**Hand-over note: classroom robot for number lines**

I visited a group that runs maths lessons for the first five primary years. They want a small wheeled classroom robot with a friendly face. From a tablet over radio, it drives along a number line while children predict where it stops. They need 100 a year.

What it must do:
- Stop within 10 mm of each mark. Marks are 150 mm apart.
- Drive at 0.2 m/s or more, forwards and back, and turn where it stands.
- Cross the 1 mm edge of the vinyl number line. Use is indoors, on hard floors.
- Notice a foot or wall 300 mm ahead.
- Run for 2 hours at an average draw of 8 W, and recharge within 4 hours.

The camera is fixed by their software: a 720p USB webcam, 73 × 32 mm in front, 18 mm deep without its clip, 55 g. Its 1.5 m lead and plug stay uncut. It must sit at least 180 mm above the floor and look 30° down at the line and 20° up at the class.

Limits and handling:
- It must fit a cupboard space 230 mm wide, 260 mm long and 300 mm high.
- Mass at most 1.5 kg, because children carry it.
- A child may lean on the roof just behind the head with 100 N.
- One switch must stop all movement at once, and backing into furniture must not throw it.
- Staff must be able to unplug the battery without tools, and change it with one screwdriver, without taking the body off.

It has to fit what they own:
- 12 V, 2 A adapters with 5.5 × 2.1 mm plugs.
- Accessories on a round-ended foot, 16 mm wide and 2 mm thick, with a neck 12 mm wide. One goes on the front and one on the back, both slid in from above.
- A drawn face of at least 85 × 48 mm.

The designer's answer:

## What the lesson asks of the machine

Three needs shape the layout: equal steps, turning on the spot, and a high camera that nods. I size the drives at the 1.5 kg limit, a weight of 14.7 N. The energy needed is 8 W × 2 h = 16 Wh.

In what follows, y runs rearward from the wheel axle and z runs up from the floor.

## Standing, turning and reversing

| Choice | Alternative | Why it loses |
|---|---|---|
| Two driven wheels and a rear ball | Four fixed wheels | They scrub sideways when the robot turns on the spot |
| Ball caster | Swivel castor with 15 mm trail | It swings round on reversing and could turn the robot about 6° (15 mm over 135 mm) |
| 81 mm wheels | 60 mm wheels at the same 54 rpm | π × 0.06 × 0.9 = 0.17 m/s, too slow |
| Counted wheel teeth | Timed driving | Distance then changes with battery charge and floor |
| Two lithium cells, 7.4 V, 2.6 Ah | Four AA cells, 4.8 V, 2.5 Ah | 12 Wh, below the 16 Wh needed |
| Tilt only | Pan and tilt | The robot already turns where it stands |

The ball sits 135 mm behind the axle. I aim for two thirds of the weight on the driven wheels.

The hardest drive case is the ball climbing the 1 mm mat edge. The ball's radius is 7.95 mm, so the push is 0.56 of its load, a third of the weight: 4.9 N × 0.56 = 2.7 N. That is 2.7 × 0.0405 / 2 = 0.055 N·m per wheel. A continuous-rotation standard servo is rated 0.17 N·m and stalls at 0.5 N·m, so the wheel can go straight on its output shaft. No further gearbox or bearing is added.

In an open arch the tyre would run 2 mm from the edge with up to 12 N at stall, and could pinch a finger from outside. The shell therefore closes over each wheel: the cover stands 2 mm outside the hub and ends 6 mm above the floor. A tyre is changed with the shell off.

## Equal steps

The wheel rolls π × 81 = 254 mm per turn. A ring with 40 teeth passes through an optical fork, giving one count per 6.4 mm. The computer counts from the start of the line, so rounding does not add up from mark to mark. An error in the rolling circumference does, by 1.5 mm per mark for each 1%, so it must be calibrated.

Each fork has one channel. It counts teeth but cannot tell direction, so a robot pushed by hand loses its place. The lesson must then restart from a mark; whether that suits the group is still to be asked.

## A head that finds its own zero

The tilt axis is at z = 192 mm, in a fork on the roof. A standard servo lies on its side and drives the hood's tongue directly. A brass bush carries the tongue's other side.

The head is estimated at 120 g. Even with all of it at the hood's farthest point, 78 mm from the axis, the torque is 0.12 × 9.81 × 0.078 = 0.09 N·m. The servo is rated 0.33 N·m.

The servo's 25-tooth spline can set the head up to 7.2° out. A heel on the tongue therefore lands on the fork's base at 25° up. At first start the computer creeps the head onto it and counts both limits, 23° up and 37° down, from there.

## A child leaning on the back

Take 100 N at y = 90 mm. The shell stands on four chassis screws, at y = −41 and y = 164 mm, so the rear pair carries 64 N, 29 mm behind the ball. At the ball's hole about 115 mm of 3 mm floor remains: 64 × 29 / (115 × 3² / 6) = 11 MPa. Solid PETG yields at about 45 MPa, but this floor is printed with partial fill.

The wheels take 33 N of the lean and about 10 N of the robot's own weight, some 22 N each. The tyre runs about 10 mm outside the servo's bearing boss, so its bearing sees 0.2 N·m. Both need a load test.

## One opening for face, plugs and battery

Lifting off the whole shell for service would mean four screws from below and four leads to unplug. Instead the face is a hatch 110 mm wide. It stands on two tabs, and two magnets hold it on steel screw heads at about 4 N each. The magnets act 73 mm from the tabs and the grip 95 mm, so opening takes 8 × 73 / 95 = 6 N.

The battery lies low between the drive servos. Its strap has one screw, straight below the opening.

## Supply, switch and tail

A 5 A fuse feeds two converters: 5.1 V for the computer and sensors, 5.9 V for the servos. The rocker cuts the servo supply directly, while the computer stays on until it has shut down.

The charging socket and lamps stand in a chassis wall 8 mm behind a window in the tail. A rocker there could be thrown by a narrow corner that enters the window as the robot backs. It sits instead in the shell's right side, above the wheel, in a well 8 mm deep. Its tip is 2.9 mm below the skin, and the wheel cover stands 34 mm further out. The charger gives 1.5 A and stops after 3 hours.

## Pieces and how they are made

At 100 a year I avoid moulds.

| Pieces | Material | Process | What it asks of the shape |
|---|---|---|---|
| Shell, face hatch, neck fork, hood | PA12 | Nylon powder printing, painted | 2.4 mm skins; undercuts are free, where a filament print would fill the shell with support |
| Chassis, strap, ranger retainer, rims, encoder rings | PETG | Filament printing | A flat side down |
| Hubs | Acetal | Turned, drilled | Seat and bore cut in one chucking |
| Pivot bush | Brass C360 | Turned | Journal and spigot cut in one chucking |
| Face card | PET, 0.5 mm | Laser cut | Flat |
| Interface, charger and encoder boards | FR4 | Etched, soldered | Keyed sockets |

Bought: servos, horns, O-ring tyres, ball caster, battery pack, single-board computer with radio and USB, ultrasonic ranger, switch, socket and magnets.

## Leads through a moving neck

The webcam's lead drops through a slit in the hood and enters the roof by an 18 mm hole, which passes a plug of 15 × 7.5 mm. A cable tie under the roof holds the surplus as a coil of 4.5 turns. The tilt servo's lead uses 270 mm of its 300 mm.

## Putting it together

1. Fit the caster, charging socket, charger board, drive servos and encoder boards to the chassis, then the wheels.
2. Strap in the battery; stack the computer and interface board.
3. Build up the shell with ranger, switch, fork, head and tilt servo.
4. Lower the shell and drive four screws from below.
5. Through the face opening plug in the webcam, switch, ranger, tilt servo and, last, the battery. Close the hatch.

## Check against the note

| Target | Verdict |
|---|---|
| 230 × 260 × 300 mm | Met as modelled: 214 × 228 × 270 mm, over wheel covers, ranger and raised hood; to be checked again with the higher hood |
| 1.5 kg | Met on the estimate of 1.24 kg; to be weighed |
| 0.2 m/s | π × 0.081 × 0.9 = 0.23 m/s at the servo's quoted 54 rpm; speed under load, at 5.9 V, to be tested |
| Within 10 mm of the mark | Resolution 6.4 mm; circumference to be calibrated, slip and coasting to be tested |
| 1 mm mat edge | Met on torque; grip to be tested |
| Turns where it stands | Met by opposed wheels |
| Driven from a tablet | The computer has radio; link and software to be tested |
| Obstacle at 300 mm | To be tested; the ranger looks out only 25 mm above the floor |
| 2 h at 8 W | 19 Wh nominal against 16 Wh; shutdown at 6.6 V leaves part of it unused, so the run time is to be tested |
| Recharge in 4 h | Timer ends at 3 h; full charge to be tested |
| Webcam 30° down, 20° up | Met: 37° and 23° |
| Webcam 180 mm high | Met: looking fully down, the lens is at 210 mm and the lower edge at 197 mm |
| Webcam's lead and plug uncut | Surplus lead coiled; their plug is to be measured against the roof's hole |
| 100 N on the roof | To be tested: shell, whose lead hole lies right under the load, floor and servo bearings |
| Switch | Met: cuts all drives; when the robot backs, its side slides past a corner, and the rocker lies 2.9 mm below the skin there |
| Battery access | Hatch without tools, one strap screw; the plug lies some 130 mm from the opening's edge, so a hand's reach is to be tried |
| Adapter | Met: 5.5 × 2.1 mm socket; the charger takes 1.3 A of the 2 A at 12 V |
| Accessory foot | Groove 17 × 2.25 mm, throat 13 mm, front and back; only 0.25 mm is spare in thickness, so the fit in a painted shell is to be tested |
| Drawn face 85 × 48 mm | Met: card 95.5 × 54 mm |

Weak spots, of which I accept only the last:
- The hood's tail closes on the servo with about 20 N at 47 mm from the axis, and more nearer to it. This gap can pinch a finger. The hood must be raised and shortened until a finger stays free beneath it in every pose, with the gap at the tongue covered; height and torque have to be worked out.
- Inside its cover the tyre still runs 2 mm from the wall with up to 12 N at stall. This gap can pinch a finger that comes from below: at the skirt the opening behind the tyre is 42.5 − √(40.5² − 28²) = 13 mm wide, and the one in front is wider. A guard must narrow both, or the drives must stop when the robot is lifted. Either has to be worked out, and that access has to be tested.
- A child can open the hatch too. The magnets are glued in behind a lip, but the plugs are then within reach. The hatch needs a second catch, held back by hand while the grip is pulled. Its spring, its stroke and a place within reach of the other hand have to be worked out.
- The caster's cup clears the floor by only about 4 mm.

## Not yet fit for small fingers

Safety for children is still missed at the hood, the wheels and the hatch, and the changes to all three are not yet in the model that follows. They hold up its release, as does the test of the wheels from below.

design.py (build123d, millimetres) builds the pieces and their assembly, and ends with product, the parts list, where each made piece names the folder of its shop programs. Its other words: bodies: what moves as one, the first standing still; joins: how the copies of a body hold; joints: a tree, each at 0 in the pose drawn; rolls: how it runs on the floor; cables: drawn only; order: each copy with the way it comes from, and how far; show: about six seconds of the product at work; along: threaded on before the wire is fixed; in_place: wound, tied or threaded where it sits; yearly: how many are made in a year; spec: the ratings, loads, sizes and flows of such a product; turn: leaves its place by turning; drives: what moves each axis. Part 1 of 2:

FILE: design.py
"""Titi, a two-wheeled classroom robot with a webcam on a tilting neck.

The face looks toward -y, the robot's own left is +x, and the wheel axle lies at y = 0.
"""
import functools
import math

from build123d import *


# ---------------------------------------------------------------- sizes
# Shell. A side profile rises from the front wall and runs back in tangent arcs (radius, turn).
WALL = 2.4
FRONT, TAIL, SKIRT = -49, 172, 12.5
ROOF_RISE, ROOF_ARCS = 92.5, [(115, 14), (71, 65), (142, 58), (106, 43)]
FENDER_RISE, FENDER_ARCS = 57, [(35, 81), (500, 25)]
CABIN_PLAN = (72.5, 60, 410, 16)  # half width, straight back to this y, then radius and turn
FENDER_PLAN = (98.5, 18, 260, 19)
CABIN_EDGE, FENDER_EDGE, SHOULDER_BLEND, TAIL_EDGE = 19, 13, 4, 3
ARCH_R, ARCH_X = 42.5, 83
COVER_X, COVER_Z, COVER_EDGE = 107, 6, 3  # the closed covers outside the wheels: outer face, lower end, rounding
CLEAT_W, CLEAT_T, CLEAT_SLOT, CLEAT_Z, CLEAT_TURN = 35, 4.5, 13, 53.5, 129
GROMMET_X, GROMMET_TURN, GROMMET_HOLE, GROMMET_GRIP = 6, 112, 18, 3.2
TIE_X, TIE_Y, TIE_Z, TIE_SPAN, TIE_BAR, COIL_R, COIL_TURNS = 27, 106, 139, 22, 3, 42, 4.5

# Switch: in a well of the shell's right side, above the wheel, where no corner reaches the rocker as the robot backs
SWITCH_Y, SWITCH_Z, SWITCH_SINK, SWITCH_WELL = 36, 128, 8, (34, 26)

# Tail panel: it stands on the chassis, sunk behind a window of the shell
PANEL_W, PANEL_TOP, PANEL_SINK, PANEL_Z, PANEL_WINDOW = 88, 58, 8, 36, (70, 28)
JACK_X, LAMP_XS = 6, (-16, -27)
CHARGER_X, CHARGER_Z, CHARGER_GAP, CHARGER_HOLES = -24, 50, 5.5, [(x, 0) for x in (-16.5, 16.5)]
CHARGER_SIZE, CHARGER_SHIFT = (54, 54), (-5, 3)  # the board is its own heat sink

# Face hatch, in the plane of its face
FACE_W, FACE_H, FACE_LEAN, FACE_Y, FACE_Z = 110, 75, 24.5, -39, 141
WINDOW_W, WINDOW_H, WINDOW_UP, WINDOW_DEEP = 96.5, 55, 3.5, 2
SEAM_Z, SEAM_TURN, SEAM_GAP = 91, 76, 0.6
GRIP_W, GRIP_R = 12, 3.6
HATCH_BOSSES, HATCH_DEEP, LUG_W, LUG_T = [(x, 24) for x in (-46, 46)], 15, 12, 11
MAGNET_D, MAGNET_T, MAGNET_LIP = 8, 3, 0.8  # N42; each holds about 4 N on the head of its steel catch screw, so 6 N at the grip opens the hatch
CATCH_HEAD_D, CATCH_HEAD_H = 5.5, 2.4  # the pan head of a 2.9 tapping screw
LUG_DEEP = HATCH_DEEP - MAGNET_LIP + CATCH_HEAD_H
TAB_PITCH, TAB_W, TAB_L, TAB_SWING = 70, 16, 6, 10  # the hatch swings so many degrees on its tabs and then lifts out
CARD_T, CARD_R, CARD_GAP = 0.5, 0.5, 0.5

# Standard servo: shaft along z, bottom at z = 0, the case reaches toward +x
SERVO_L, SERVO_W, SERVO_H, SERVO_SHAFT = 40.5, 20, 37, 10.25
FLANGE_L, FLANGE_Z, FLANGE_T, FLANGE_PITCH = 54, 28, 2.5, (48, 10)
SERVO_MID = SERVO_L / 2 - SERVO_SHAFT
CASE_SCREW_PITCH, LEAD_Z = (36, 15.5), 5
SPLINE_D, SPLINE_TEETH, SPLINE_END = 5.9, 25, 44.5
HORN_D, HORN_T, HORN_FACE, HORN_PCD = 21, 2.5, 47.5, 15
POST_W, POST_T, POST_GAP, POST_LEAD_IN, LEDGE_W, LEDGE_L = 7, 12.5, 0.25, 0.8, 4, 24

# Neck and head. The head's sizes are measured from the tilt axis, with the lens level.
TILT_Y, TILT_Z, TILT_POSE = 36.5, 192, 17
TILT_DOWN, TILT_UP = 37, 23  # from level
TILT_STOP, HEEL = 25, (9, 15)  # here the tongue's heel, from and to so far behind the axis, lies on the fork's base: the axis's datum
PAD_Z, FORK_BASE, FORK_H, CHEEK_T, CHEEK_R = 176, 4.5, 24.5, 5, 12
TONGUE_W, TONGUE_R, TONGUE_PLAY = 10, 10.5, 0.5
FORK_SCREWS, POST_NOTCH = [(2, -8), (2, 26)], (7.5, 0.4, 3.5)
MOUTH = (-31, 46.5, 44, 25.5)  # y, z, half width, half height
HOOD_TAIL = (41, 41.5, 39, 19)
CAM_W, CAM_H, CAM_DEEP, CAM_Y, CAM_Z, LENS_X = 72.9, 31.9, 18, -30, 45, -16
CAM_LUG_Y, CAM_LUG_DROP, CAM_LUG_T, CAM_LUG_PLAY, RIB_L = 24, 4, 3.8, 0.2, 22
CAM_LEAD_X, CAM_LEAD_Y, CAM_LEAD_D = 7.5, 9, 3
PIVOT_D, PIVOT_PLAY, PIVOT_SPIGOT, PIVOT_SINK = 8, 0.06, (6, 3), 3
PIVOT_BORE, PIVOT_HEAD_BORE, PIVOT_CHAMFER = 3.2, 5.8, 0.3

# Wheels. z runs outward from the horn's face.
TYRE_FREE, TYRE_BORE, TYRE_CORD, TYRE_Z = 70, 75, 3, 1.8  # the O-ring grips its groove by 7% of stretch
AXLE_Z = TYRE_BORE / 2 + TYRE_CORD
WHEEL_X, RIM_D, RIM_BACK, RIM_FACE = 89, 79, -2, 8
HUB_D, HUB_TIP_D, HUB_TIP, HUB_CONE = 33, 11, 13.5, 12.5
HUB_BORE, HUB_HEAD_BORE, HORN_PILOT, RIM_SCREW_HOLE = 3.4, 6.5, (1.8, 8.4), 3.2
HUB_FLANGE_D, HUB_FLANGE_T, HUB_SEAT, WHEEL_PCD, PEG_D, PEG_HOLE = 52, 2, 8.5, 43, 5.8, 6.2
RING_R, RING_T, RING_WALL, RING_TEETH, TOOTH_H, RING_GAP = 27.5, 3, 2.8, 40, 6.5, 0.8

# Chassis and what it carries
TRAY_T, TRAY_GAP, TRAY_RIB, FIT, PILOT_FIT = 3, 0.6, (2, 7), 0.3, 0.2
PAD, PAD_SQUEEZED = (30, 8, 3), 2  # foam
TRAY_SCREWS = [(x, FRONT + 8) for x in (-42, 42)] + [(x, TAIL - 8) for x in (-50, 50)]
TRAY_HOLE_D, TRAY_SINK_D, TRAY_SLOT = 3.4, 6.72, 0.8  # for ISO 10642 M3; the rear holes are so much longer
CASTER_Y, CASTER_BALL, CASTER_CUP, CASTER_H, CASTER_PITCH, CASTER_T = 135, 15.9, 24, 19.5, 38, 1.2
PACK, PACK_Y, STRAP_PITCH, STRAP_T, STRAP_W, STRAP_TIP = (68, 37, 19), 16, 48, 3, 14, 8
STRAP_Z = SKIRT + PACK[2] + PAD_SQUEEZED
HAT_X, HAT_Y, HAT_SIZE, HAT_PITCH, PCB_T = -24, 90, (65, 56), (58, 49), 1.6
HAT_CORNER, HAT_HOLE_D, HAT_APRON = 3, 2.7, 14
PI_Z, PI_L, PI_T, STANDOFF_H, HEADER_Y = 18.5, 85, 1.4, 11, 24.5
ENCODER_X, ENCODER_SIZE, ENCODER_SHIFT, ENCODER_HOLES = 72, (24, 24), 3, [(11.5, y) for y in (-7, 7)]
ENCODER_SOCKET, PCB_CORNER, PCB_HOLE_D = (-2, -7.8), 1, 2.4
RANGER_Z, RANGER_Y, RANGER_BOARD, CAN_D, CAN_L, CAN_PITCH, CAN_HOLE = 25, -43.5, (45, 20), 16, 12, 26, 16.8
RANGER_CHIP, RANGER_SOCKET_Y, CRYSTAL, CRYSTAL_Y = 1.6, 7.5, (11, 4.7, 3.5), -7.5  # the crystal is an HC-49/S can
RETAINER_PITCH, RETAINER_T, RETAINER_W, EAR_Y, EAR_HOLE_Z = 56, 3, 8, -5, 4
RETAINER_GAP = RANGER_CHIP + PAD_SQUEEZED
INSERT_D, INSERT_L, INSERT_HOLE, BOSS_D = 4, 4, 8, 9
# Sockets on the interface board and on the charger board: family, pins, x, y. Only plugs with the same pin-out are alike.
SOCKETS = {"battery": ("VH", 3, -25, -14), "switch": ("VH", 2, -19.5, 3), "link": ("XH", 5, -23.5, 16.5),
           "right encoder": ("XH", 3, -26.5, -37), "ranger": ("XH", 4, -14, -37), "left encoder": ("XH", 3, -1.5, -37),
           "right servo": ("KK", 3, 8.5, -37), "left servo": ("KK", 3, 17.5, -37), "tilt servo": ("KK", 3, 26.5, -37)}
CHARGER_SOCKETS = {"jack": ("XH", 2, 10, 15.5), "charger link": ("XH", 5, -6.5, 15.5)}
SOCKET_SIZES = {"VH": (3.96, 3.9, 8.5, 9.4), "XH": (2.5, 4.9, 5.75, 7), "KK": (2.54, 2.6, 5.8, 8)}  # pitch, length beyond the pins, depth, height
PLUG_PROUD, PLUG_GRIP = 4, 0.04

BASE = (Align.CENTER, Align.CENTER, Align.MIN)
TOP = (Align.CENTER, Align.CENTER, Align.MAX)


# ---------------------------------------------------------------- places
def roof_plane(turn, x=0):
    """The plane that touches the roof where its profile has turned so far from upright."""
    y, z, done = FRONT, ROOF_RISE, 0
    for radius, sweep in ROOF_ARCS:
        a, b = math.radians(done), math.radians(min(done + sweep, turn))
        y, z, done = y + radius * (math.cos(a) - math.cos(b)), z + radius * (math.sin(b) - math.sin(a)), min(done + sweep, turn)
    return Plane((x, y, z), x_dir=(1, 0, 0), z_dir=(0, -math.cos(b), math.sin(b)))


def servo_place(side, horn_x, y, z):
    """A servo lying on its side with its case to the rear and its shaft toward side (+1 or -1) along x."""
    return Location(Plane((horn_x - side * HORN_FACE, y, z), x_dir=(0, 1, 0), z_dir=(side, 0, 0)))


FACE = Plane((0, FACE_Y, FACE_Z), x_dir=(1, 0, 0), z_dir=(0, -math.cos(math.radians(FACE_LEAN)), math.sin(math.radians(FACE_LEAN))))
GROMMET_SEAT = roof_plane(GROMMET_TURN, GROMMET_X).offset(0.2)
PANEL = Plane((0, TAIL - PANEL_SINK, PANEL_Z), x_dir=(1, 0, 0), z_dir=(0, 1, 0))
SWITCH_SEAT = Plane((SWITCH_SINK - CABIN_PLAN[0], SWITCH_Y, SWITCH_Z), x_dir=(0, 0, 1), z_dir=(-1, 0, 0))
CHARGER = Plane((CHARGER_X, TAIL - PANEL_SINK - WALL - CHARGER_GAP, CHARGER_Z), x_dir=(1, 0, 0), z_dir=(0, -1, 0))
LAMPS = [(x - CHARGER_X, PANEL_Z - CHARGER_Z) for x in LAMP_XS]
RANGER = Plane((0, RANGER_Y, RANGER_Z), x_dir=(1, 0, 0), z_dir=(0, -1, 0))
RETAINER = RANGER.offset(-PCB_T - RETAINER_GAP)
POST_YS = [SERVO_MID + s * (SERVO_L / 2 + POST_GAP + POST_W / 2) for s in (-1, 1)]
FLANGE_HOLES = [(SERVO_MID + s * FLANGE_PITCH[0] / 2, t * FLANGE_PITCH[1] / 2) for s in (-1, 1) for t in (-1, 1)]
FORK_X0 = -TONGUE_W / 2 - TONGUE_PLAY - CHEEK_T
FORK_X1 = TONGUE_W / 2 + HORN_FACE - FLANGE_Z - FLANGE_T
FORK_Y0, FORK_Y1 = POST_YS[0] - POST_W / 2, POST_YS[1] + POST_W / 2
DRIVE_POST_X = WHEEL_X - HORN_FACE + FLANGE_Z
HAT_HOLES = [(s * HAT_PITCH[0] / 2, t * HAT_PITCH[1] / 2) for s in (-1, 1) for t in (-1, 1)]
HAT_Z = PI_Z + PI_T + STANDOFF_H


# ---------------------------------------------------------------- the skin
def side_profile(rise, arcs, inset):
    floor = SKIRT - inset
    with BuildSketch(Plane.YZ) as profile:
        with BuildLine():
            first = last = Line((FRONT + inset, floor), (FRONT + inset, rise))
            for radius, turn in arcs:
                last = JernArc(last @ 1, last % 1, radius - inset, -turn)
            Polyline(last @ 1, ((last @ 1).X, floor), first @ 0)
        make_face()
    return profile.sketch


def plan_view(plan, inset):
    half, straight, radius, turn = plan
    with BuildSketch() as view:
        with BuildLine():
            side = Polyline((0, FRONT - 10), (half - inset, FRONT - 10), (half - inset, straight))
            bend = JernArc(side @ 1, side % 1, radius - inset, turn)
            end = bend @ 1 + (bend % 1) * 120
            Polyline(bend @ 1, end, (0, end.Y), side @ 0)
        make_face()
        mirror(about=Plane.YZ)
    return view.sketch


def hump(profile, view, edge, rear=math.inf):
    """A side profile cut to a plan view, its two side edges rounded as far back as rear."""
    with BuildPart() as block:
        extrude(profile, 120, both=True)
        extrude(view, 200, dir=(0, 0, 1), mode=Mode.INTERSECT)
        outline = profile.wire()
        middles = {e: e @ 0.5 for e in block.edges()}
        fillet([e for e, p in middles.items() if abs(p.X) > 30 and p.Z > SKIRT + 1 and p.Y < rear and outline.distance_to((0, p.Y, p.Z)) < 0.01], edge)
    return block.part


@functools.cache
def skin(inset=0):
    """The body as one solid: the cabin and the fenders. With an inset it is the room inside, open below."""
    cabin = hump(side_profile(ROOF_RISE, ROOF_ARCS, inset), plan_view(CABIN_PLAN, inset), CABIN_EDGE - inset)
    fenders = hump(side_profile(FENDER_RISE, FENDER_ARCS, inset), plan_view(FENDER_PLAN, inset), FENDER_EDGE - inset, TAIL)
    with BuildPart() as body:
        add([cabin, fenders])
        if not inset:
            on_both = lambda p: all(part.shell().distance_to(p) < 0.001 for part in (cabin, fenders))
            fillet([e for e in body.edges() if abs((e @ 0.5).X) > 30 and (e @ 0.5).Z > FENDER_RISE + 1 and on_both(e @ 0.5)], SHOULDER_BLEND)
        split(bisect_by=Plane.XZ.offset(inset - TAIL), keep=Keep.TOP)
        if not inset:
            tail = body.faces().sort_by(Axis.Y)[-1]
            fillet([e for e in tail.edges() if (e @ 0.5).Z > SKIRT + 1], TAIL_EDGE)
    return body.part


def hatch_zone(gap):
    """The wedge of the shell that the face hatch takes, grown by gap."""
    seam = roof_plane(SEAM_TURN)
    outer, inner = (seam.from_local_coords((0, gap, z)) for z in (20, -30))
    with BuildPart() as zone:
        with BuildSketch(Plane.YZ):
            Polygon((FRONT - 20, SEAM_Z - gap), (inner.Y, SEAM_Z - gap), (inner.Y, inner.Z), (outer.Y, outer.Z), (FRONT - 20, outer.Z), align=None)
        extrude(amount=FACE_W / 2 + gap, both=True)
    return zone.part


def cleat():
    """A U with a groove behind its lip, into which an accessory slides from +y."""
    foot = -CLEAT_W / 2 + 5
    with BuildPart() as part:
        with BuildSketch(Plane.XY.offset(-1.8)) as outline:
            Rectangle(CLEAT_W, CLEAT_W)
            with Locations((0, foot + CLEAT_W / 2)):
                SlotOverall(CLEAT_W, CLEAT_SLOT, rotation=90, mode=Mode.SUBTRACT)
            with Locations((0, CLEAT_W / 2)):
                Rectangle(CLEAT_SLOT, CLEAT_SLOT, mode=Mode.SUBTRACT)
            fillet([v for v in outline.vertices().group_by(Axis.Y)[-1] if abs(v.X) < CLEAT_SLOT], 6)
            fillet([v for v in outline.vertices() if abs(v.X) > CLEAT_SLOT], 3)
        extrude(amount=CLEAT_T + 1.8)
        fillet(part.edges().group_by(Axis.Z)[-1], 1.6)
        with BuildSketch(Plane.XY.offset(-1.8)):
            with Locations((0, foot - 2 + CLEAT_W)):
                SlotOverall(2 * CLEAT_W, CLEAT_SLOT + 4, rotation=90)
        extrude(amount=1.8 + CLEAT_T / 2, mode=Mode.SUBTRACT)
    return part.part


def wheel_cover():
    """The closed cover outside the left wheel, still solid; the shell's wheel arch hollows it."""
    with BuildPart() as cover:
        with BuildSketch(Plane.YZ.offset(ARCH_X)):
            SlotCenterToCenter(2 * AXLE_Z, 2 * (ARCH_R + WALL), rotation=90)
            with Locations((0, COVER_Z)):
                Rectangle(4 * ARCH_R, 4 * ARCH_R, align=(Align.CENTER, Align.MAX), mode=Mode.SUBTRACT)
        extrude(amount=COVER_X - ARCH_X)
        fillet(cover.faces().sort_by(Axis.X)[-1].edges().sort_by(Axis.Z)[1:], COVER_EDGE)
        # Below the skirt it stays outside the chassis
        with Locations((FENDER_PLAN[0] + 1, 0, SKIRT)):
            Box(40, 4 * ARCH_R, 40, align=(Align.MAX, Align.CENTER, Align.MAX), mode=Mode.SUBTRACT)
    return cover.part


def insert_hole(diameter=INSERT_D):
    """The hole for a heat-set insert, down from z = 0, with a lead-in."""
    with BuildPart() as hole:
        Cylinder(diameter / 2, INSERT_HOLE, align=TOP)
        Cone(diameter / 2, diameter / 2 + 0.3, 0.3, align=TOP)
    return hole.part


def magnet_slot(out):
    """The room for a magnet behind a lip under z = 0, which keeps it in against its own pull; it slides in toward out (+1 or -1) along x."""
    with BuildPart() as slot:
        with BuildSketch(Plane.XY.offset(-MAGNET_LIP)):
            with Locations((-out * LUG_W / 4, 0)):
                SlotCenterToCenter(LUG_W / 2, MAGNET_D + 2 * PILOT_FIT)
        extrude(amount=-MAGNET_T - FIT)
        # Window for the catch screw's head
        Cylinder(CATCH_HEAD_D / 2 + FIT, MAGNET_LIP, align=TOP)
    return slot.part


# ---------------------------------------------------------------- printed pieces
def make_shell():
    lugs, cover = FACE.offset(-LUG_DEEP), wheel_cover()
    with BuildPart() as fittings:
        # Lugs for the catch screws that the face hatch rests on, each with a web out to the wall
        for x, y in HATCH_BOSSES:
            out = math.copysign(1, x)
            with Locations(lugs):
                with Locations((x + out * 13, y)):
                    Box(36, LUG_W, LUG_T, align=TOP)
                with Locations((x, y)):
                    Cylinder(1.2, LUG_T, align=TOP, mode=Mode.SUBTRACT)
                with Locations((out * (FACE_W / 2 + 11), y)):
                    Box(20, LUG_W, LUG_DEEP, align=BASE)
        # Keepers for the hatch's tabs, behind the lower seam
        with Locations((0, FRONT + WALL, SEAM_Z - SEAM_GAP)), GridLocations(TAB_PITCH, 0, 2, 1):
            Box(TAB_W + 2 * (FIT + WALL), 4 * (FIT + WALL), TAB_L + WALL, align=TOP)
        # Bosses for the chassis, the neck and the ranger
        with BuildSketch(Plane.XY.offset(SKIRT)):
            for x, y in TRAY_SCREWS:
                with Locations((x, y + math.copysign(5, y))):
                    SlotCenterToCenter(10, BOSS_D, rotation=90)
        extrude(amount=INSERT_HOLE + 3)
        with Locations(*[(x, TILT_Y + y, PAD_Z - INSERT_HOLE - 2) for x, y in FORK_SCREWS]):
            Cylinder(BOSS_D / 2, INSERT_HOLE + 2, align=BASE)
            # Ribs that spread a knock on the head across the roof
            Box(2 * CABIN_PLAN[0], WALL, INSERT_HOLE + 2, align=BASE)
        # Eye for the cable tie
        with Locations((TIE_X, TIE_Y, TIE_Z)):
            Box(TIE_SPAN, 8, PAD_Z - TIE_Z, align=BASE)
            with Locations((0, 0, TIE_BAR)):
                Box(TIE_SPAN, 4, 2.5, align=BASE, mode=Mode.SUBTRACT)
        with Locations(RANGER), GridLocations(CAN_PITCH, 0, 2, 1):
            Cylinder(CAN_HOLE / 2 + 1.6, 4, align=BASE)
        # Block for the switch's well
        with Locations(SWITCH_SEAT.offset(-WALL)):
            Box(SWITCH_WELL[0] + 2 * WALL, SWITCH_WELL[1] + 2 * WALL, SWITCH_SINK + WALL, align=BASE)
        with Locations(RETAINER), Locations((0, EAR_Y)), GridLocations(RETAINER_PITCH, 0, 2, 1):
            Box(RETAINER_W, 12, 10, align=(Align.CENTER, Align.MIN, Align.MIN))
        add(skin(WALL / 2), mode=Mode.INTERSECT)

    with BuildPart() as shell:
        add(skin())
        # Level pad under the neck fork
        with Locations((FORK_X0, TILT_Y + FORK_Y0, PAD_Z)):
            Box(FORK_X1 - FORK_X0, FORK_Y1 - FORK_Y0, 10, align=(Align.MIN, Align.MIN, Align.MAX))
        # Cleats, front and back
        with Locations(Plane((0, FRONT, CLEAT_Z), x_dir=(1, 0, 0), z_dir=(0, -1, 0)), Location(roof_plane(CLEAT_TURN)) * Rot(Z=180)):
            add(cleat())
        # Closed covers outside the wheels
        with Locations(Location(), Rot(Z=180)):
            add(cover)
        add(skin(WALL), mode=Mode.SUBTRACT)
        add(hatch_zone(SEAM_GAP), mode=Mode.SUBTRACT)
        add(fittings.part)
        # Wheel arches, open only below
        with BuildSketch(Plane.YZ.offset(ARCH_X), Plane.YZ.offset(WALL - COVER_X)):
            SlotCenterToCenter(2 * AXLE_Z, 2 * ARCH_R, rotation=90)
        extrude(amount=COVER_X - WALL - ARCH_X, mode=Mode.SUBTRACT)
        # Flat seat for the grommet; its hole lets a USB-A plug through
        with Locations(GROMMET_SEAT):
            Cylinder(GROMMET_HOLE / 2 + 3, GROMMET_GRIP, align=TOP)
            Cylinder(GROMMET_HOLE / 2, 12, mode=Mode.SUBTRACT)
        # Slots for the hatch's tabs, with a lead-in
        with BuildSketch(*[Plane.YZ.offset(s * TAB_PITCH / 2) for s in (-1, 1)]):
            with Locations((FRONT + WALL, SEAM_Z - SEAM_GAP)):
                slot, deep = WALL + 2 * FIT, TAB_L - SEAM_GAP
                Polygon((0, 0), (0, -deep), (slot, -deep), (slot, -0.8), (slot + 0.8, 0), align=None)
        extrude(amount=TAB_W / 2 + FIT, both=True, mode=Mode.SUBTRACT)
        # Holes for the cans of an HC-SR04
        with Locations(RANGER), GridLocations(CAN_PITCH, 0, 2, 1):
            Cylinder(CAN_HOLE / 2, 14, mode=Mode.SUBTRACT)
            Cone(CAN_HOLE / 2 + 0.4, CAN_HOLE / 2, 0.4, align=BASE, mode=Mode.SUBTRACT)
        # Pocket for its crystal, and pilot holes for its retainer's screws, which go in from below
        with BuildSketch(RANGER):
            with Locations((0, CRYSTAL_Y)):
                SlotOverall(CRYSTAL[0] + 1, CRYSTAL[1] + 1)
        extrude(amount=CRYSTAL[2] + 0.5, mode=Mode.SUBTRACT)
        with Locations(RETAINER), Locations(*[Pos(s * RETAINER_PITCH / 2, EAR_Y, EAR_HOLE_Z) * Rot(X=90) for s in (-1, 1)]):
            Cylinder(1.2, 9, align=TOP, mode=Mode.SUBTRACT)
        # Window before the tail panel
        with BuildSketch(PANEL):
            RectangleRounded(*PANEL_WINDOW, 4)
        extrude(amount=2 * PANEL_SINK, mode=Mode.SUBTRACT)
        # Well for the switch, and the cut-out in its floor for an upright 19 x 13 rocker
        with BuildSketch(SWITCH_SEAT):
            RectangleRounded(*SWITCH_WELL, 4)
        extrude(amount=2 * SWITCH_SINK, mode=Mode.SUBTRACT)
        with Locations(SWITCH_SEAT):
            Box(19.4, 13.2, 10, mode=Mode.SUBTRACT)
        with Locations(*[Pos(x, y, SKIRT) * Rot(X=180) for x, y in TRAY_SCREWS], *[Pos(x, TILT_Y + y, PAD_Z) for x, y in FORK_SCREWS]):
            add(insert_hole(), mode=Mode.SUBTRACT)
    return shell.part


def make_face_hatch():
    """Origin in the middle of the face, z outward."""
    local = Location(FACE).inverse()
    grip = Plane(local * Location(roof_plane(SEAM_TURN)) * Pos(0, -GRIP_R - 0.4, 0))
    with BuildPart() as hatch:
        extrude(local * side_profile(ROOF_RISE, ROOF_ARCS, 0), FACE_W, both=True)
        add(local * hatch_zone(0), mode=Mode.INTERSECT)
        Box(FACE_W, FACE_H, 20, align=TOP)
        # Half dome at the upper seam
        with BuildSketch(grip):
            Ellipse(GRIP_W / 2, GRIP_R)
            split(bisect_by=Plane.XZ)
        revolve(axis=Axis(grip.origin, grip.x_dir))
        # Hollow behind
        extrude(local * side_profile(ROOF_RISE, ROOF_ARCS, WALL), FACE_W, both=True, mode=Mode.SUBTRACT)
        with Locations((0, 0, -WINDOW_DEEP - WALL)):
            Box(FACE_W - 2 * WALL, FACE_H - 2 * WALL, 20, align=TOP, mode=Mode.SUBTRACT)
        Box(FACE_W, FACE_H, WINDOW_DEEP + WALL, align=TOP)
        # Bosses for the magnets
        for x, y in HATCH_BOSSES:
            out, width = math.copysign(1, x), FACE_W / 2 - abs(x) + LUG_W / 2
            with Locations((out * (FACE_W - width) / 2, y)):
                Box(width, LUG_W, HATCH_DEEP, align=TOP)
            with Locations(Pos(x, y, -HATCH_DEEP) * Rot(X=180)):
                add(magnet_slot(out), mode=Mode.SUBTRACT)
        # Tabs that stand in the shell's keepers, tapered so that they can swing there
        with BuildSketch(*[Plane(local * Location(Plane.YZ.offset(s * TAB_PITCH / 2))) for s in (-1, 1)]):
            with Locations((FRONT + WALL + FIT, SEAM_Z)):
                Polygon((-1, 0), (0, 0), (0, 0.5 - TAB_L), (0.5, -TAB_L), (WALL / 2, -TAB_L), (WALL, -TAB_L / 3), (WALL, TAB_L), (-1, 2 * TAB_L), align=None)
        extrude(amount=TAB_W / 2, both=True)
        # Window in which the face card lies
        with Locations((0, WINDOW_UP)):
            Box(WINDOW_W, WINDOW_H, WINDOW_DEEP, align=TOP, mode=Mode.SUBTRACT)
    return hatch.part


def make_face_card():
    with BuildPart() as card:
        with BuildSketch():
            RectangleRounded(WINDOW_W - 2 * CARD_GAP, WINDOW_H - 2 * CARD_GAP, CARD_R)
        extrude(amount=CARD_T)
    return card.part


def make_neck_fork():
    """Origin on the underside, below the tilt axis."""
    axis_z = TILT_Z - PAD_Z
    with BuildPart() as fork:
        with Locations((FORK_X0, FORK_Y0)):
            Box(FORK_X1 - FORK_X0, FORK_Y1 - FORK_Y0, FORK_BASE, align=Align.MIN)
        # Right cheek
        with BuildSketch(Plane.YZ.offset(FORK_X0)) as cheek:
            with Locations((FORK_Y0, 0)):
                Rectangle(FORK_Y1 - FORK_Y0, FORK_H - 0.5, align=Align.MIN)
            with Locations((0, axis_z)):
                Circle(CHEEK_R)
            fillet([v for v in cheek.vertices() if abs(v.Y - FORK_H + 0.5) < 0.01 and v.X < FORK_Y1 - 1], 2)
            fillet(cheek.vertices().group_by(Axis.X)[-1].sort_by(Axis.Y)[-1], 10)  # room for the hood's tail
        extrude(amount=CHEEK_T)
        # Posts for the flange of a standard servo, holes on 48 x 10
        with BuildSketch(Plane.YZ.offset(FORK_X1)) as posts:
            with Locations(*[(y, 0) for y in POST_YS]):
                Rectangle(POST_W, FORK_H + 0.5, align=(Align.CENTER, Align.MIN))
            fillet(posts.vertices().group_by(Axis.Y)[-1].sort_by(Axis.X)[:-1], 1)
            fillet(posts.vertices().group_by(Axis.X)[-1].sort_by(Axis.Y)[-1], 4)  # room for the hood's tail
        extrude(amount=-POST_T)
        # The rear post slopes away under the hood's tail
        with BuildSketch(Plane.XZ.offset(-POST_YS[1])):
            with Locations((FORK_X1 - POST_T, FORK_H + 0.5)):
                Polygon((0, 0), (0, -1.6), (POST_T - 2, 0), align=None)
        extrude(amount=POST_W / 2, both=True, mode=Mode.SUBTRACT)
        # Ledge that the servo's case slides in on, and the lead-in of ledge and posts
        with Locations((FORK_X1, SERVO_MID)):
            Box(POST_T / 2, POST_YS[1] - POST_YS[0], axis_z - SERVO_W / 2, align=(Align.MAX, Align.CENTER, Align.MIN))
        for depth, grown in ((0, POST_LEAD_IN), (POST_LEAD_IN, 0)):
            with BuildSketch(Plane.YZ.offset(FORK_X1 - depth)):
                with Locations((SERVO_MID, axis_z)):
                    Rectangle(SERVO_L + 2 * (POST_GAP + grown), SERVO_W + 2 * grown)
        loft(mode=Mode.SUBTRACT)
        # Two shallow notches in the front post
        with Locations(*[(FORK_X1 - POST_T, FORK_Y0, axis_z + z) for y, z in FLANGE_HOLES if y < 0]):
            Box(*POST_NOTCH, align=(Align.MIN, Align.MIN, Align.CENTER), mode=Mode.SUBTRACT)
        with BuildSketch(Plane.YZ.offset(FORK_X1)):
            with Locations(*[(y, axis_z + z) for y, z in FLANGE_HOLES]):
                Circle(1.4)
        extrude(amount=-POST_T, mode=Mode.SUBTRACT)
        # Bore for the pivot bush
        with Locations(Pos(FORK_X0, 0, axis_z) * Rot(Y=-90)):
            CounterSinkHole(PIVOT_D / 2, PIVOT_D / 2 + 0.4, CHEEK_T + 0.1, 90)
        with Locations(*[(x, y, FORK_BASE) for x, y in FORK_SCREWS]):
            CounterSinkHole(1.7, 3.36, FORK_BASE, 90)
    return fork.part


def hood_loft(inset):
    with BuildPart() as body:
        for (y, z, a, b), shift in ((MOUTH, 0), (HOOD_TAIL, inset)):
            with BuildSketch(Plane((0, y - shift, z), x_dir=(1, 0, 0), z_dir=(0, -1, 0))):
                Ellipse(a - inset, b - inset)
        loft()
        fillet(body.edges().group_by(Axis.Y)[-1], 5 - inset)
    return body.part


def make_hood():
    """Origin on the tilt axis."""
    cam_back, lug = CAM_Y + CAM_DEEP, (CAM_Y + CAM_LUG_Y, CAM_Z - CAM_LUG_DROP)
    with BuildPart() as web:
        with BuildSketch(Plane.YZ):
            with Locations((cam_back, 0)):
                Rectangle(RIB_L, 80, align=Align.MIN)
            with Locations((cam_back - 5, CAM_Z + CAM_H / 2 + 0.5)):
                Rectangle(10, 20, align=Align.MIN)
        extrude(amount=TONGUE_W / 2, both=True)
        add(hood_loft(WALL / 2), mode=Mode.INTERSECT)

    with BuildPart() as hood:
        add(hood_loft(0))
        # Tongue
        with BuildSketch(Plane.YZ):
            Circle(TONGUE_R)
            Polygon((-TONGUE_R, 0), (TONGUE_R, 0), (TONGUE_R, 10), (TONGUE_R + 18, 28), (-TONGUE_R, 28), align=None)
            # Heel, which meets the fork's base before the hood meets anything
            base = PAD_Z + FORK_BASE - TILT_Z
            with Locations(Rot(Z=TILT_STOP)):
                Polygon((0, 0), (0, 1 - TONGUE_R), (HEEL[0], base), (HEEL[1], base), (HEEL[1], base + 3), (TONGUE_R, 8), align=None)
        extrude(amount=TONGUE_W / 2, both=True)
        add(hood_loft(WALL), mode=Mode.SUBTRACT)
        # Rib that carries the webcam
        add(web.part)
        # Slit for the webcam's lead
        with BuildSketch(Plane.XY.offset(15)):
            with Locations((CAM_LEAD_X, MOUTH[0])):
                SlotCenterToCenter(32, CAM_LEAD_D + 0.4, rotation=90)
        extrude(amount=13, mode=Mode.SUBTRACT)
        # Pilot hole for the webcam's screw, and the driver's way to it through the right side
        with Locations(Pos(-TONGUE_W, *lug) * Rot(Y=-90)):
            Cylinder(1.2, 2 * TONGUE_W, align=TOP, mode=Mode.SUBTRACT)
            Cylinder(3.25, MOUTH[2], align=BASE, mode=Mode.SUBTRACT)
        # Seat of the pivot bush, and pilot holes for a round servo horn
        with Locations(Pos(-TONGUE_W / 2, 0, 0) * Rot(Y=-90)):
            CounterBoreHole(1.7, PIVOT_SPIGOT[0] / 2 + 0.1, PIVOT_SPIGOT[1] + 0.5, TONGUE_W)
        with Locations(Plane.YZ.offset(TONGUE_W / 2)), PolarLocations(HORN_PCD / 2, 4):
            Cylinder(HORN_PILOT[0] / 2, HORN_PILOT[1], align=TOP, mode=Mode.SUBTRACT)
    return hood.part


def make_rim():
    root, flank = TYRE_BORE / 2, (RIM_D - TYRE_BORE) / 2
    floor = TYRE_CORD / 2 * math.tan(math.radians(22.5))
    with BuildPart() as rim:
        with Locations((0, 0, RIM_BACK)):
            Cylinder(RIM_D / 2, RIM_FACE - RIM_BACK, align=BASE)
        chamfer(rim.edges().group_by(Axis.Z)[-1], 1.2)
        # Groove for the stretched O-ring
        with BuildSketch(Plane.XZ):
            Polygon((root, TYRE_Z - floor), (RIM_D / 2, TYRE_Z - floor - flank), (RIM_D / 2, TYRE_Z + floor + flank), (root, TYRE_Z + floor), align=None)
        revolve(axis=Axis.Z, mode=Mode.SUBTRACT)
        # Steps for the encoder ring and the hub
        with Locations((0, 0, RIM_BACK)):
            Cylinder(RING_R + RING_WALL / 2 + 0.5, -RIM_BACK, align=BASE, mode=Mode.SUBTRACT)
            Cylinder(HUB_FLANGE_D / 2 + FIT, HUB_FLANGE_T - RIM_BACK, align=BASE, mode=Mode.SUBTRACT)
        Hole(HUB_D / 2 + PILOT_FIT)
        chamfer([e for e in rim.edges().filter_by(GeomType.CIRCLE) if e.radius < HUB_D / 2 + 1], 0.3)
        # Pegs that take the hub's torque, with pilot holes for the screws
        with Locations((0, 0, HUB_FLANGE_T)), PolarLocations(WHEEL_PCD / 2, 3, 90):
            Cylinder(PEG_D / 2, HUB_FLANGE_T - 0.2, align=TOP)
        chamfer([e for e in rim.edges().filter_by(GeomType.CIRCLE).filter_by_position(Axis.Z, 0, HUB_FLANGE_T / 2) if e.radius < PEG_D], 0.3)
        with Locations((0, 0, RIM_FACE - 0.8)), PolarLocations(WHEEL_PCD / 2, 3, 90):
            Cylinder(1.2, RIM_FACE, align=TOP, mode=Mode.SUBTRACT)
    return rim.part


def make_encoder_ring():
    """The teeth point to +z, toward the chassis."""
    with BuildPart() as ring:
        Cylinder(RING_R + RING_WALL / 2, RING_T, align=BASE)
        # The bore is piloted on a round servo horn
        Hole(HORN_D / 2 + PILOT_FIT)
        chamfer(ring.edges().group_by(Axis.Z)[0].filter_by(GeomType.CIRCLE), 0.4)
        # The screws lie flush, to pass the optical fork
        with Locations((0, 0, RING_T)), PolarLocations(WHEEL_PCD / 2, 3, -90):
            CounterSinkHole(RIM_SCREW_HOLE / 2, 3, RING_T, 90)
        with BuildSketch():
            with PolarLocations(RING_R - 0.1, RING_TEETH):
                Rectangle(RING_WALL, math.pi * RING_R / RING_TEETH)
        extrude(amount=RING_T + TOOTH_H)
    return ring.part


def tray_outline(inset):
    with BuildSketch() as outline:
        add(plan_view(FENDER_PLAN, inset))
        with Locations((0, (FRONT + TAIL) / 2)):
            Rectangle(300, TAIL - FRONT - 2 * inset, mode=Mode.INTERSECT)
        fillet(outline.vertices().group_by(Axis.Y)[-1], 3)
    return outline.sketch


def tail_panel():
    """A wall on the chassis, with a well for the jack and the lamps, and two ribs for the charger board."""
    floor, face = TAIL - PANEL_SINK, TAIL - WALL - TRAY_GAP
    low, high = PANEL_Z - PANEL_WINDOW[1] / 2, PANEL_Z + PANEL_WINDOW[1] / 2 - 2
    with BuildPart() as panel:
        with Locations((0, face, SKIRT)):
            Box(PANEL_W, face - floor + WALL, PANEL_TOP - SKIRT, align=(Align.CENTER, Align.MAX, Align.MIN))
        # Lead-in for the shell
        chamfer(panel.edges().group_by(Axis.Z)[-1].sort_by(Axis.Y)[-1], 2)
        # The well's roof slopes, to print without support
        with BuildSketch(Plane.YZ):
            Polygon((floor, low), (face, low), (face, high + face - floor), (floor, high), align=None)
        extrude(amount=PANEL_WINDOW[0] / 2, both=True, mode=Mode.SUBTRACT)
        # Cut-outs for an M8 charging socket and two 3 mm lamps
        with Locations(PANEL):
            with Locations((JACK_X, 0)):
                Cylinder(4.15, 10, mode=Mode.SUBTRACT)
            with Locations(*[(x, 0) for x in LAMP_XS]):
                Cylinder(1.75, 10, mode=Mode.SUBTRACT)
        with Locations(*[(CHARGER_X + x, floor - WALL, SKIRT) for x, _ in CHARGER_HOLES]):
            Box(6, CHARGER_GAP, PANEL_TOP - SKIRT, align=(Align.CENTER, Align.MAX, Align.MIN))
        with Locations(CHARGER), Locations(*CHARGER_HOLES):
            Cylinder(0.9, 8.8, align=TOP, mode=Mode.SUBTRACT)
    return panel.part


def make_chassis():
    """Its length lies along x, as on the printer's bed."""
    edge, (rib_t, rib_h) = WALL + TRAY_GAP, TRAY_RIB
    with BuildPart() as tray:
        extrude(Pos(Z=SKIRT - TRAY_T) * tray_outline(edge), TRAY_T + 3, dir=(0, 0, 1))
        chamfer(tray.edges().group_by(Axis.Z)[-1], 0.6)
        extrude(Pos(Z=SKIRT) * tray_outline(edge + 1.6), 3, dir=(0, 0, 1), mode=Mode.SUBTRACT)
        # The floor runs out under the encoder rings, each in a shallow trough, and ends 1 short of the rims
        with Locations(*[(s * (WHEEL_X + RIM_BACK - 1 + 20), -5) for s in (-1, 1)]):
            Box(40, 2 * ARCH_R + 10, 50, mode=Mode.SUBTRACT)
        with BuildSketch(*[Plane.YZ.offset(s * (WHEEL_X - RING_T)) for s in (-1, 1)]):
            with Locations((0, AXLE_Z)):
                Circle(RING_R + RING_WALL / 2 + RING_GAP)
        extrude(amount=TOOTH_H + 1.5, both=True, mode=Mode.SUBTRACT)
        # The locating rim is broken at the shell's bosses and the ranger
        with Locations(*[(x, y + math.copysign(5, y), SKIRT) for x, y in TRAY_SCREWS]):
            Box(BOSS_D + 1, 10, 5, align=BASE, mode=Mode.SUBTRACT)
        with Locations((0, FRONT, SKIRT)):
            Box(RETAINER_PITCH + RETAINER_W + 2, 12, 5, align=BASE, mode=Mode.SUBTRACT)
        for side in (-1, 1):
            # Posts for the flange of a standard servo, holes on 48 x 10, each with a gusset, a lead-in and a ledge that the case rests on
            seat = Plane((side * DRIVE_POST_X, 0, 0), x_dir=(0, 1, 0), z_dir=(1, 0, 0))
            x0, x1, top = side * DRIVE_POST_X, side * (DRIVE_POST_X - POST_T), AXLE_Z + SERVO_W / 2 + 1
            for y, inward in zip(POST_YS, (1, -1)):
                with BuildSketch(Plane.XZ.offset(-y)):
                    Polygon(*[(x0, SKIRT), (x0, top), (x1, top), (x1, SKIRT + 14), (x1 - side * 14, SKIRT)][::side], align=None)
                extrude(amount=POST_W / 2, both=True)
                chamfer(tray.edges().sort_by_distance(((x0 + x1) / 2, y + inward * POST_W / 2, top))[0], POST_LEAD_IN)
                with Locations((x0 - side * LEDGE_L / 2, y + inward * (POST_W + LEDGE_W) / 2, SKIRT)):
                    Box(LEDGE_L, LEDGE_W, AXLE_Z - SERVO_W / 2 - SKIRT, align=BASE)
            with BuildSketch(seat):
                with Locations(*[(y, AXLE_Z + z) for y, z in FLANGE_HOLES]):
                    Circle(1.4)
            extrude(amount=-side * POST_T, mode=Mode.SUBTRACT)
            # Upright for the encoder board, and its web to the front post
            upright_y = -RING_R - ENCODER_HOLES[0][0]
            with Locations((side * (ENCODER_X - 5.5), upright_y, SKIRT)):
                Box(11, 7, top - SKIRT, align=BASE)
                Box(rib_t, POST_YS[0] - upright_y, 14, align=(Align.CENTER, Align.MIN, Align.MIN))
            with BuildSketch(Plane.YZ.offset(side * ENCODER_X)):
                with Locations(*[(upright_y, AXLE_Z + z) for _, z in ENCODER_HOLES]):
                    Circle(0.9)
            extrude(amount=-side * 11, mode=Mode.SUBTRACT)
        # Fence round the battery, two ribs from post to post that keep the wheels upright, and the bosses
        with BuildSketch(Plane.XY.offset(SKIRT)):
            with Locations((0, PACK_Y)):
                Rectangle(PACK[0] + 2 * (FIT + rib_t), PACK[1] + 2 * (FIT + rib_t))
                Rectangle(PACK[0] + 2 * FIT, PACK[1] + 2 * FIT, mode=Mode.SUBTRACT)
            with Locations((0, POST_YS[0]), (0, PACK_Y + PACK[1] / 2 + FIT + rib_t / 2)):
                Rectangle(2 * DRIVE_POST_X - POST_T, rib_t)
        extrude(amount=rib_h)
        bosses = [(0, PACK_Y - STRAP_PITCH / 2, STRAP_Z, INSERT_D)]
        bosses += [(s * CASTER_PITCH / 2, CASTER_Y, CASTER_H, INSERT_D) for s in (-1, 1)]
        bosses += [(HAT_X + x, HAT_Y + y, PI_Z, INSERT_D - 0.5) for x, y in HAT_HOLES]
        for x, y, top, hole in bosses:
            with Locations((x, y, top)):
                Cylinder(hole + 0.25, top - SKIRT, align=TOP)
                add(insert_hole(hole), mode=Mode.SUBTRACT)
        # Eye for the tip of the battery strap
        with Locations((0, PACK_Y + STRAP_PITCH / 2, STRAP_Z + STRAP_T)):
            with Locations((0, 0, STRAP_T)):
                Box(STRAP_W + 2, 7, STRAP_Z + 2 * STRAP_T - SKIRT, align=TOP)
            Box(STRAP_TIP + 2 * FIT, 7, STRAP_T + 2 * FIT, align=TOP, mode=Mode.SUBTRACT)
        with Locations((0, CASTER_Y)):
            Hole(CASTER_CUP / 2 + FIT)
        add(tail_panel())
        # Vents under the computer
        with BuildSketch():
            with Locations((HAT_X + 10, HAT_Y)), GridLocations(8, 0, 9, 1):
                SlotOverall(34, 3, rotation=90)
        extrude(amount=SKIRT, mode=Mode.SUBTRACT)
        # The front screws locate the shell; the rear ones stand in countersunk slots, as the two prints scatter in length
        seats = [Pos(x, y, SKIRT - TRAY_T) * Rot(X=180) for x, y in TRAY_SCREWS]
        with Locations(*seats[:2], *[seat * Pos(Y=s * TRAY_SLOT / 2) for seat in seats[2:] for s in (-1, 1)]):
            CounterSinkHole(TRAY_HOLE_D / 2, TRAY_SINK_D / 2, TRAY_T, 90)
        with BuildSketch(*[Plane(seat * Rot(X=-90)) for seat in seats[2:]]):
            bore, sink = TRAY_HOLE_D / 2, TRAY_SINK_D / 2
            Polygon((0, 0), (sink, 0), (bore, sink - bore), (bore, TRAY_T), (0, TRAY_T), align=None)
            mirror(about=Plane.YZ)
        extrude(amount=TRAY_SLOT / 2, both=True, mode=Mode.SUBTRACT)
    with BuildPart() as lengthwise:
        add(tray.part, rotation=(0, 0, -90))
    return lengthwise.part


def make_battery_strap():
    """Its tip goes into an eye of the chassis; its one screw lies under the face hatch."""
    with BuildPart() as strap:
        with BuildSketch() as outline:
            with Locations((0, -STRAP_W / 2 + 1)):
                SlotCenterToCenter(STRAP_PITCH - STRAP_W + 2, STRAP_W, rotation=90)
            Rectangle(STRAP_TIP, STRAP_PITCH / 2 + 4, align=(Align.CENTER, Align.MIN))
            chamfer(outline.vertices().group_by(Axis.Y)[-1], 1)
        extrude(amount=STRAP_T)
        chamfer(strap.edges().group_by(Axis.Y)[-1].sort_by(Axis.Z)[-1], 0.8)
        with Locations((0, -STRAP_PITCH / 2)):
            Hole(1.7)
    return strap.part


def make_ranger_retainer():
    """A bar that presses the ranger home through a foam pad; its two stops take a push on the cans. Its ears are screwed up to the shell."""
    with BuildPart() as bar:
        with Locations((0, EAR_Y - RETAINER_T)):
            Box(RETAINER_PITCH + RETAINER_W, RETAINER_T - EAR_Y + PAD[1] / 2, RETAINER_T, align=(Align.CENTER, Align.MIN, Align.MAX))
        with GridLocations(RANGER_BOARD[0] - 4, 0, 2, 1):
            Box(4, PAD[1], RETAINER_GAP - 0.6, align=BASE)
        with Locations((0, EAR_Y - RETAINER_T / 2, EAR_HOLE_Z)), GridLocations(RETAINER_PITCH, 0, 2, 1):
            Box(RETAINER_W, RETAINER_T, 2 * EAR_HOLE_Z)
            Cylinder(1.6, RETAINER_T, rotation=(90, 0, 0), mode=Mode.SUBTRACT)
    return bar.part


# ---------------------------------------------------------------- turned pieces and boards
def make_hub():
    with BuildPart() as hub:
        with BuildSketch(Plane.XZ):
            Polygon((0, 0), (HUB_FLANGE_D / 2, 0), (HUB_FLANGE_D / 2, HUB_FLANGE_T), (HUB_D / 2, HUB_FLANGE_T), (HUB_D / 2, RIM_FACE),
                    (HUB_TIP_D / 2, HUB_CONE), (HUB_TIP_D / 2, HUB_TIP), (0, HUB_TIP), align=None)
        revolve(axis=Axis.Z)
        with Locations((0, 0, HUB_TIP)):
            CounterBoreHole(HUB_BORE / 2, HUB_HEAD_BORE / 2, HUB_TIP - HUB_SEAT)
        # Pilot holes for a round servo horn, and holes for the rim's pegs
        with PolarLocations(HORN_PCD / 2, 2):
            Cylinder(HORN_PILOT[0] / 2, HORN_PILOT[1], align=BASE, mode=Mode.SUBTRACT)
        with PolarLocations(WHEEL_PCD / 2, 3, 90):
            Hole(PEG_HOLE / 2)
    return hub.part


def make_pivot_bush():
    """The shoulder that bears on the tongue lies at z = 0, the spigot below it."""
    journal = CHEEK_T + TONGUE_PLAY
    with BuildPart() as bush:
        Cylinder((PIVOT_D - PIVOT_PLAY) / 2, journal, align=BASE)
        Cylinder(PIVOT_SPIGOT[0] / 2, PIVOT_SPIGOT[1], align=TOP)
        rims = bush.edges().filter_by(GeomType.CIRCLE).group_by(Axis.Z)
        chamfer(rims[0] + rims[-1] + [rims[1].sort_by(SortBy.RADIUS)[-1]], PIVOT_CHAMFER)
        with Locations((0, 0, journal)):
            CounterBoreHole(PIVOT_BORE / 2, PIVOT_HEAD_BORE / 2, PIVOT_SINK)
    return bush.part


def make_interface_board():
    """Outline and holes of a Raspberry Pi HAT, with an apron toward the face hatch for the sockets."""
    with BuildPart() as board:
        with BuildSketch():
            with Locations((0, -HAT_APRON / 2)):
                RectangleRounded(HAT_SIZE[0], HAT_SIZE[1] + HAT_APRON, HAT_CORNER)
            with Locations(*HAT_HOLES):
                Circle(HAT_HOLE_D / 2, mode=Mode.SUBTRACT)
            # Holes for the pins of the two JST VH headers
            for family, pins, x, y in (SOCKETS["battery"], SOCKETS["switch"]):
                with Locations((x, y)), GridLocations(SOCKET_SIZES[family][0], 0, pins, 1):
                    Circle(0.85, mode=Mode.SUBTRACT)
        extrude(amount=PCB_T)
    return board.part


def make_charger_board():
    """Origin midway between its two screws."""
    with BuildPart() as board:
        with BuildSketch():
            with Locations(CHARGER_SHIFT):
                RectangleRounded(*CHARGER_SIZE, PCB_CORNER)
            with Locations(*CHARGER_HOLES):
                Circle(PCB_HOLE_D / 2, mode=Mode.SUBTRACT)
        extrude(amount=PCB_T)
    return board.part


def make_encoder_board():
    """Origin under the middle of the optical fork."""
    with BuildPart() as board:
        with BuildSketch():
            with Locations((ENCODER_SHIFT, 0)):
                RectangleRounded(*ENCODER_SIZE, PCB_CORNER)
            with Locations(*ENCODER_HOLES):
                Circle(PCB_HOLE_D / 2, mode=Mode.SUBTRACT)
        extrude(amount=PCB_T)
    return board.part


# ---------------------------------------------------------------- bought units
def spline_section():
    with BuildSketch() as teeth:
        Polygon(*[Vector(SPLINE_D / 2 - 0.3 * (k % 2), 0).rotate(Axis.Z, k * 180 / SPLINE_TEETH) for k in range(2 * SPLINE_TEETH)], align=None)
    return teeth.sketch


def make_servo_case():
    with BuildPart() as case:
        with BuildSketch():
            with Locations((SERVO_MID, 0)):
                RectangleRounded(SERVO_L, SERVO_W, 1)
        extrude(amount=SERVO_H)
        chamfer(case.edges().group_by(Axis.Z)[0], 0.5)
        # Seams of the three-part case
        with BuildSketch(Plane.XY.offset(LEAD_Z + 2), Plane.XY.offset(FLANGE_Z - 3)):
            with Locations((SERVO_MID, 0)):
                Rectangle(SERVO_L + 2, SERVO_W + 2)
                RectangleRounded(SERVO_L - 0.5, SERVO_W - 0.5, 0.75, mode=Mode.SUBTRACT)
        extrude(amount=0.3, mode=Mode.SUBTRACT)
        with BuildSketch(Plane.XY.offset(FLANGE_Z)):
            with Locations((SERVO_MID, 0)):
                RectangleRounded(FLANGE_L, SERVO_W - 1.5, 1.5)
            with Locations(*FLANGE_HOLES):
                Circle(2.1, mode=Mode.SUBTRACT)
        extrude(amount=FLANGE_T)
        # Bearing boss and the lead's strain relief
        with Locations((0, 0, SERVO_H)):
            Cylinder(9, 1.2, align=BASE)
            Cylinder(6.5, 2.5, align=BASE)
            Cylinder(SPLINE_D / 2 + 0.05, 10, mode=Mode.SUBTRACT)
        with Locations((-SERVO_SHAFT, 0, LEAD_Z)):
            Box(3, 4.2, 3.8)
        with Locations((SERVO_MID, 0)), GridLocations(*CASE_SCREW_PITCH, 2, 2):
            Box(4.6, 4.6, 1, align=BASE, mode=Mode.SUBTRACT)
            Cylinder(0.8, FLANGE_Z, align=BASE, mode=Mode.SUBTRACT)
    return case.part


def make_servo_output():
    with BuildPart() as output:
        with Locations((0, 0, SERVO_H - 4.95)):
            Cylinder(SPLINE_D / 2, 8, align=BASE)
        extrude(Pos(Z=SPLINE_END) * spline_section(), 5, dir=(0, 0, -1))
        with Locations((0, 0, SPLINE_END)):
            Hole(1.5, 6.5)
    return output.part


def make_horn():
    """The face lies at z = 0 and the hub below it."""
    with BuildPart() as horn:
        Cylinder(HORN_D / 2, HORN_T, align=TOP)
        Cylinder(4.5, 6.5, align=TOP)
        extrude(Pos(Z=SPLINE_END - HORN_FACE) * spline_section(), 4, dir=(0, 0, -1), mode=Mode.SUBTRACT)
        Hole(1.6)
        with PolarLocations(HORN_PCD / 2, 4):
            Hole(1.15)
    return horn.part

def make_webcam():
    """The face lies at z = 0 and looks toward +z."""
    with BuildPart() as cam:
        for z, shrink in ((-7, 0), (-CAM_DEEP, 8)):
            with BuildSketch(Plane.XY.offset(z)):
                RectangleRounded(CAM_W - shrink, CAM_H - shrink, (CAM_H - shrink) / 2 - 1)
        loft()
        with BuildSketch():
            RectangleRounded(CAM_W, CAM_H, CAM_H / 2 - 1)
        extrude(amount=-7)
        fillet(cam.edges().group_by(Axis.Z)[-1], 2.5)
        # Inset plate with the lens, the microphone's grille and the lamp's slit
        with BuildSketch():
            with Locations((LENS_X + 6, 0)):
                SlotOverall(35, 17.5)
                SlotOverall(33.4, 15.9, mode=Mode.SUBTRACT)
            with GridLocations(1.8, 1.8, 3, 3):
                Circle(0.5)
            with Locations((LENS_X - 8.2, 0)):
                SlotOverall(6.5, 1, rotation=90)
        extrude(amount=-0.8, mode=Mode.SUBTRACT)
        with Locations((LENS_X, 0)):
            CounterSinkHole(3.5, 5.8, 5, 100)
        # Hinge lugs, with the clip taken off
        with BuildSketch(*[Plane.YZ.offset(x) for x in (TONGUE_W / 2 + CAM_LUG_PLAY, -TONGUE_W / 2 - CAM_LUG_PLAY - CAM_LUG_T)]):
            with Locations((-CAM_LUG_DROP, -CAM_LUG_Y + 4)):
                SlotCenterToCenter(8, 8, rotation=90)
        extrude(amount=CAM_LUG_T)
        with Locations(Pos(0, -CAM_LUG_DROP, -CAM_LUG_Y) * Rot(Y=90)):
            Cylinder(1.6, 2 * TONGUE_W, mode=Mode.SUBTRACT)
    return cam.part


def make_lens():
    with BuildPart() as lens:
        with BuildSketch(Plane.XZ):
            with BuildLine():
                Polyline((0, 4), (0, 0), (3.5, 0), (3.5, 3))
                RadiusArc((0, 4), (3.5, 3), 6.7)
            make_face()
        revolve(axis=Axis.Z)
    return lens.part


def make_ranger_board():
    """The front lies at z = 0. It hangs upside down, so its pins run VCC, Trig, Echo, GND from +x; a keyed socket takes the place of its pin strip."""
    with BuildPart() as board:
        Box(*RANGER_BOARD, PCB_T, align=TOP)
        with BuildSketch():
            with Locations((0, CRYSTAL_Y)):
                SlotOverall(*CRYSTAL[:2])
        extrude(amount=CRYSTAL[2])
        with Locations((0, 0, -PCB_T)), GridLocations(13, 0, 3, 1):
            Box(9, 4, RANGER_CHIP, align=TOP)
    return board.part


def make_ranger_can():
    with BuildPart() as can:
        Cylinder(CAN_D / 2, CAN_L, align=BASE)
        fillet(can.edges().group_by(Axis.Z)[-1], 0.6)
        with Locations((0, 0, CAN_L)):
            Hole(CAN_D / 2 - 2, 1.5)
    return can.part


def make_ranger_mesh():
    with BuildPart() as mesh:
        Cylinder(CAN_D / 2 - 2, 0.8, align=BASE)
    return mesh.part


def make_caster_cup():
    """Origin in the middle of the ball."""
    seat = CASTER_H - CASTER_BALL / 2
    with BuildPart() as cup:
        with Locations((0, 0, seat)):
            Cylinder(CASTER_CUP / 2, seat + 3.5, align=TOP)
        fillet(cup.edges().group_by(Axis.Z)[0], 3)
        with BuildSketch(Plane.XY.offset(seat)):
            Circle(15)
            SlotCenterToCenter(CASTER_PITCH, 11)
            with GridLocations(CASTER_PITCH, 0, 2, 1):
                Circle(1.7, mode=Mode.SUBTRACT)
        extrude(amount=CASTER_T)
        Sphere(CASTER_BALL / 2 + 0.05, mode=Mode.SUBTRACT)
    return cup.part


def make_caster_ball():
    with BuildPart() as ball:
        Sphere(CASTER_BALL / 2)
    return ball.part


def make_tyre():
    with BuildPart() as tyre:
        Torus((TYRE_BORE + TYRE_CORD) / 2, TYRE_CORD / 2)
    return tyre.part


def make_battery():
    with BuildPart() as pack:
        with BuildSketch(Plane.YZ):
            with Locations((0, PACK[2] / 2)):
                SlotOverall(PACK[1], PACK[2])
        extrude(amount=PACK[0] / 2, both=True)
    return pack.part


USB_X, USB_Y, USB_Z = PI_L - HAT_SIZE[0] / 2 + 2, 1, PI_T + 11.5


def make_computer():
    """Origin under the middle of its four holes."""
    with BuildPart() as pi:
        with BuildSketch():
            with Locations(((PI_L - HAT_SIZE[0]) / 2, 0)):
                RectangleRounded(PI_L, HAT_SIZE[1], HAT_CORNER)
            with Locations(*HAT_HOLES):
                Circle(HAT_HOLE_D / 2, mode=Mode.SUBTRACT)
        extrude(amount=PI_T)
        # Header, processor, HDMI, power and network sockets, two USB-A stacks
        for x, y, *size in [(0, HEADER_Y, 50.8, 5, 2.5), (-5, 3, 14, 14, 2), (-0.5, -23, 15, 11, 6), (-22, -25.5, 7.5, 5, 2.6), (USB_X - 10.5, -17.75, 21, 16, 13.5),
                            (USB_X - 8.5, USB_Y, 17, 14.5, 15.5), (USB_X - 8.5, USB_Y + 18, 17, 14.5, 15.5)]:
            with Locations((x, y, PI_T)):
                Box(*size, align=BASE)
        with Locations((0, HEADER_Y, PI_T)):
            Box(48.9, 3.2, 8.5, align=BASE)
        with Locations(*[(USB_X, USB_Y + y, USB_Z - z) for y in (0, 18) for z in (0, 8)]):
            Box(18, 12, 4.5, mode=Mode.SUBTRACT)
    return pi.part


def make_header_socket():
    with BuildPart() as socket:
        Box(51.2, 5, 8.5, align=BASE)
        Box(48.9, 3.2, 6.5, align=BASE, mode=Mode.SUBTRACT)
    return socket.part


def make_usb_plug():
    with BuildPart() as plug:
        with BuildSketch(Plane.YZ.offset(3)):
            RectangleRounded(15, 7.5, 2)
        extrude(amount=20)
        with Locations((-3, 0)):
            Box(12, 12, 4.5 + PLUG_GRIP)
    return plug.part


def socket_size(family, pins):
    pitch, beyond, depth, height = SOCKET_SIZES[family]
    return (pins - 1) * pitch + beyond, depth, height


def make_socket(family, pins):
    """A shrouded header with a keyway in its front wall."""
    length, depth, height = socket_size(family, pins)
    with BuildPart() as socket:
        Box(length, depth, height, align=BASE)
        with Locations((0, 0, 2)):
            Box(length - 1.6, depth - 1.6, height, align=BASE, mode=Mode.SUBTRACT)
            with Locations((0, -depth / 2)):
                Box(1.5, 2, height, align=BASE, mode=Mode.SUBTRACT)
    return socket.part


def make_plug(family, pins):
    length, depth, height = socket_size(family, pins)
    with BuildPart() as plug:
        with Locations((0, 0, 2)):
            Box(length - 1.6 + PLUG_GRIP, depth - 1.6, height + PLUG_PROUD - 2, align=BASE)
            with Locations((0, -depth / 2 + 1)):
                Box(1.5, 2, height + PLUG_PROUD - 2, align=BASE)
    return plug.part


def make_lamp():
    with BuildPart() as lamp:
        Cylinder(1.5, 5.16, align=BASE)
        fillet(lamp.edges().group_by(Axis.Z)[-1], 1.45)
        Cylinder(1.9, 1, align=BASE)
        Box(3, 0.5, 4, align=TOP)
    return lamp.part


def make_magnet():
    with BuildPart() as magnet:
        Cylinder(MAGNET_D / 2, MAGNET_T, align=BASE)
        chamfer(magnet.edges().filter_by(GeomType.CIRCLE), 0.2)
    return magnet.part


def make_optical_fork():
    with BuildPart() as fork:
        Box(13, 6, 10.6, align=BASE)
        with Locations((0, 0, 3)):
            Box(5, 6, 10, align=BASE, mode=Mode.SUBTRACT)
    return fork.part


def make_grommet():
    with BuildPart() as grommet:
        Cylinder(GROMMET_HOLE / 2 + 2.5, 1.5, align=BASE)
        fillet(grommet.edges().group_by(Axis.Z)[-1], 1)
        Cylinder(GROMMET_HOLE / 2, GROMMET_GRIP, align=TOP)
        with Locations((0, 0, -GROMMET_GRIP)):
            Cone(GROMMET_HOLE / 2 - 0.5, GROMMET_HOLE / 2 + 0.9, 2, align=TOP)
        Hole(5)
    return grommet.part
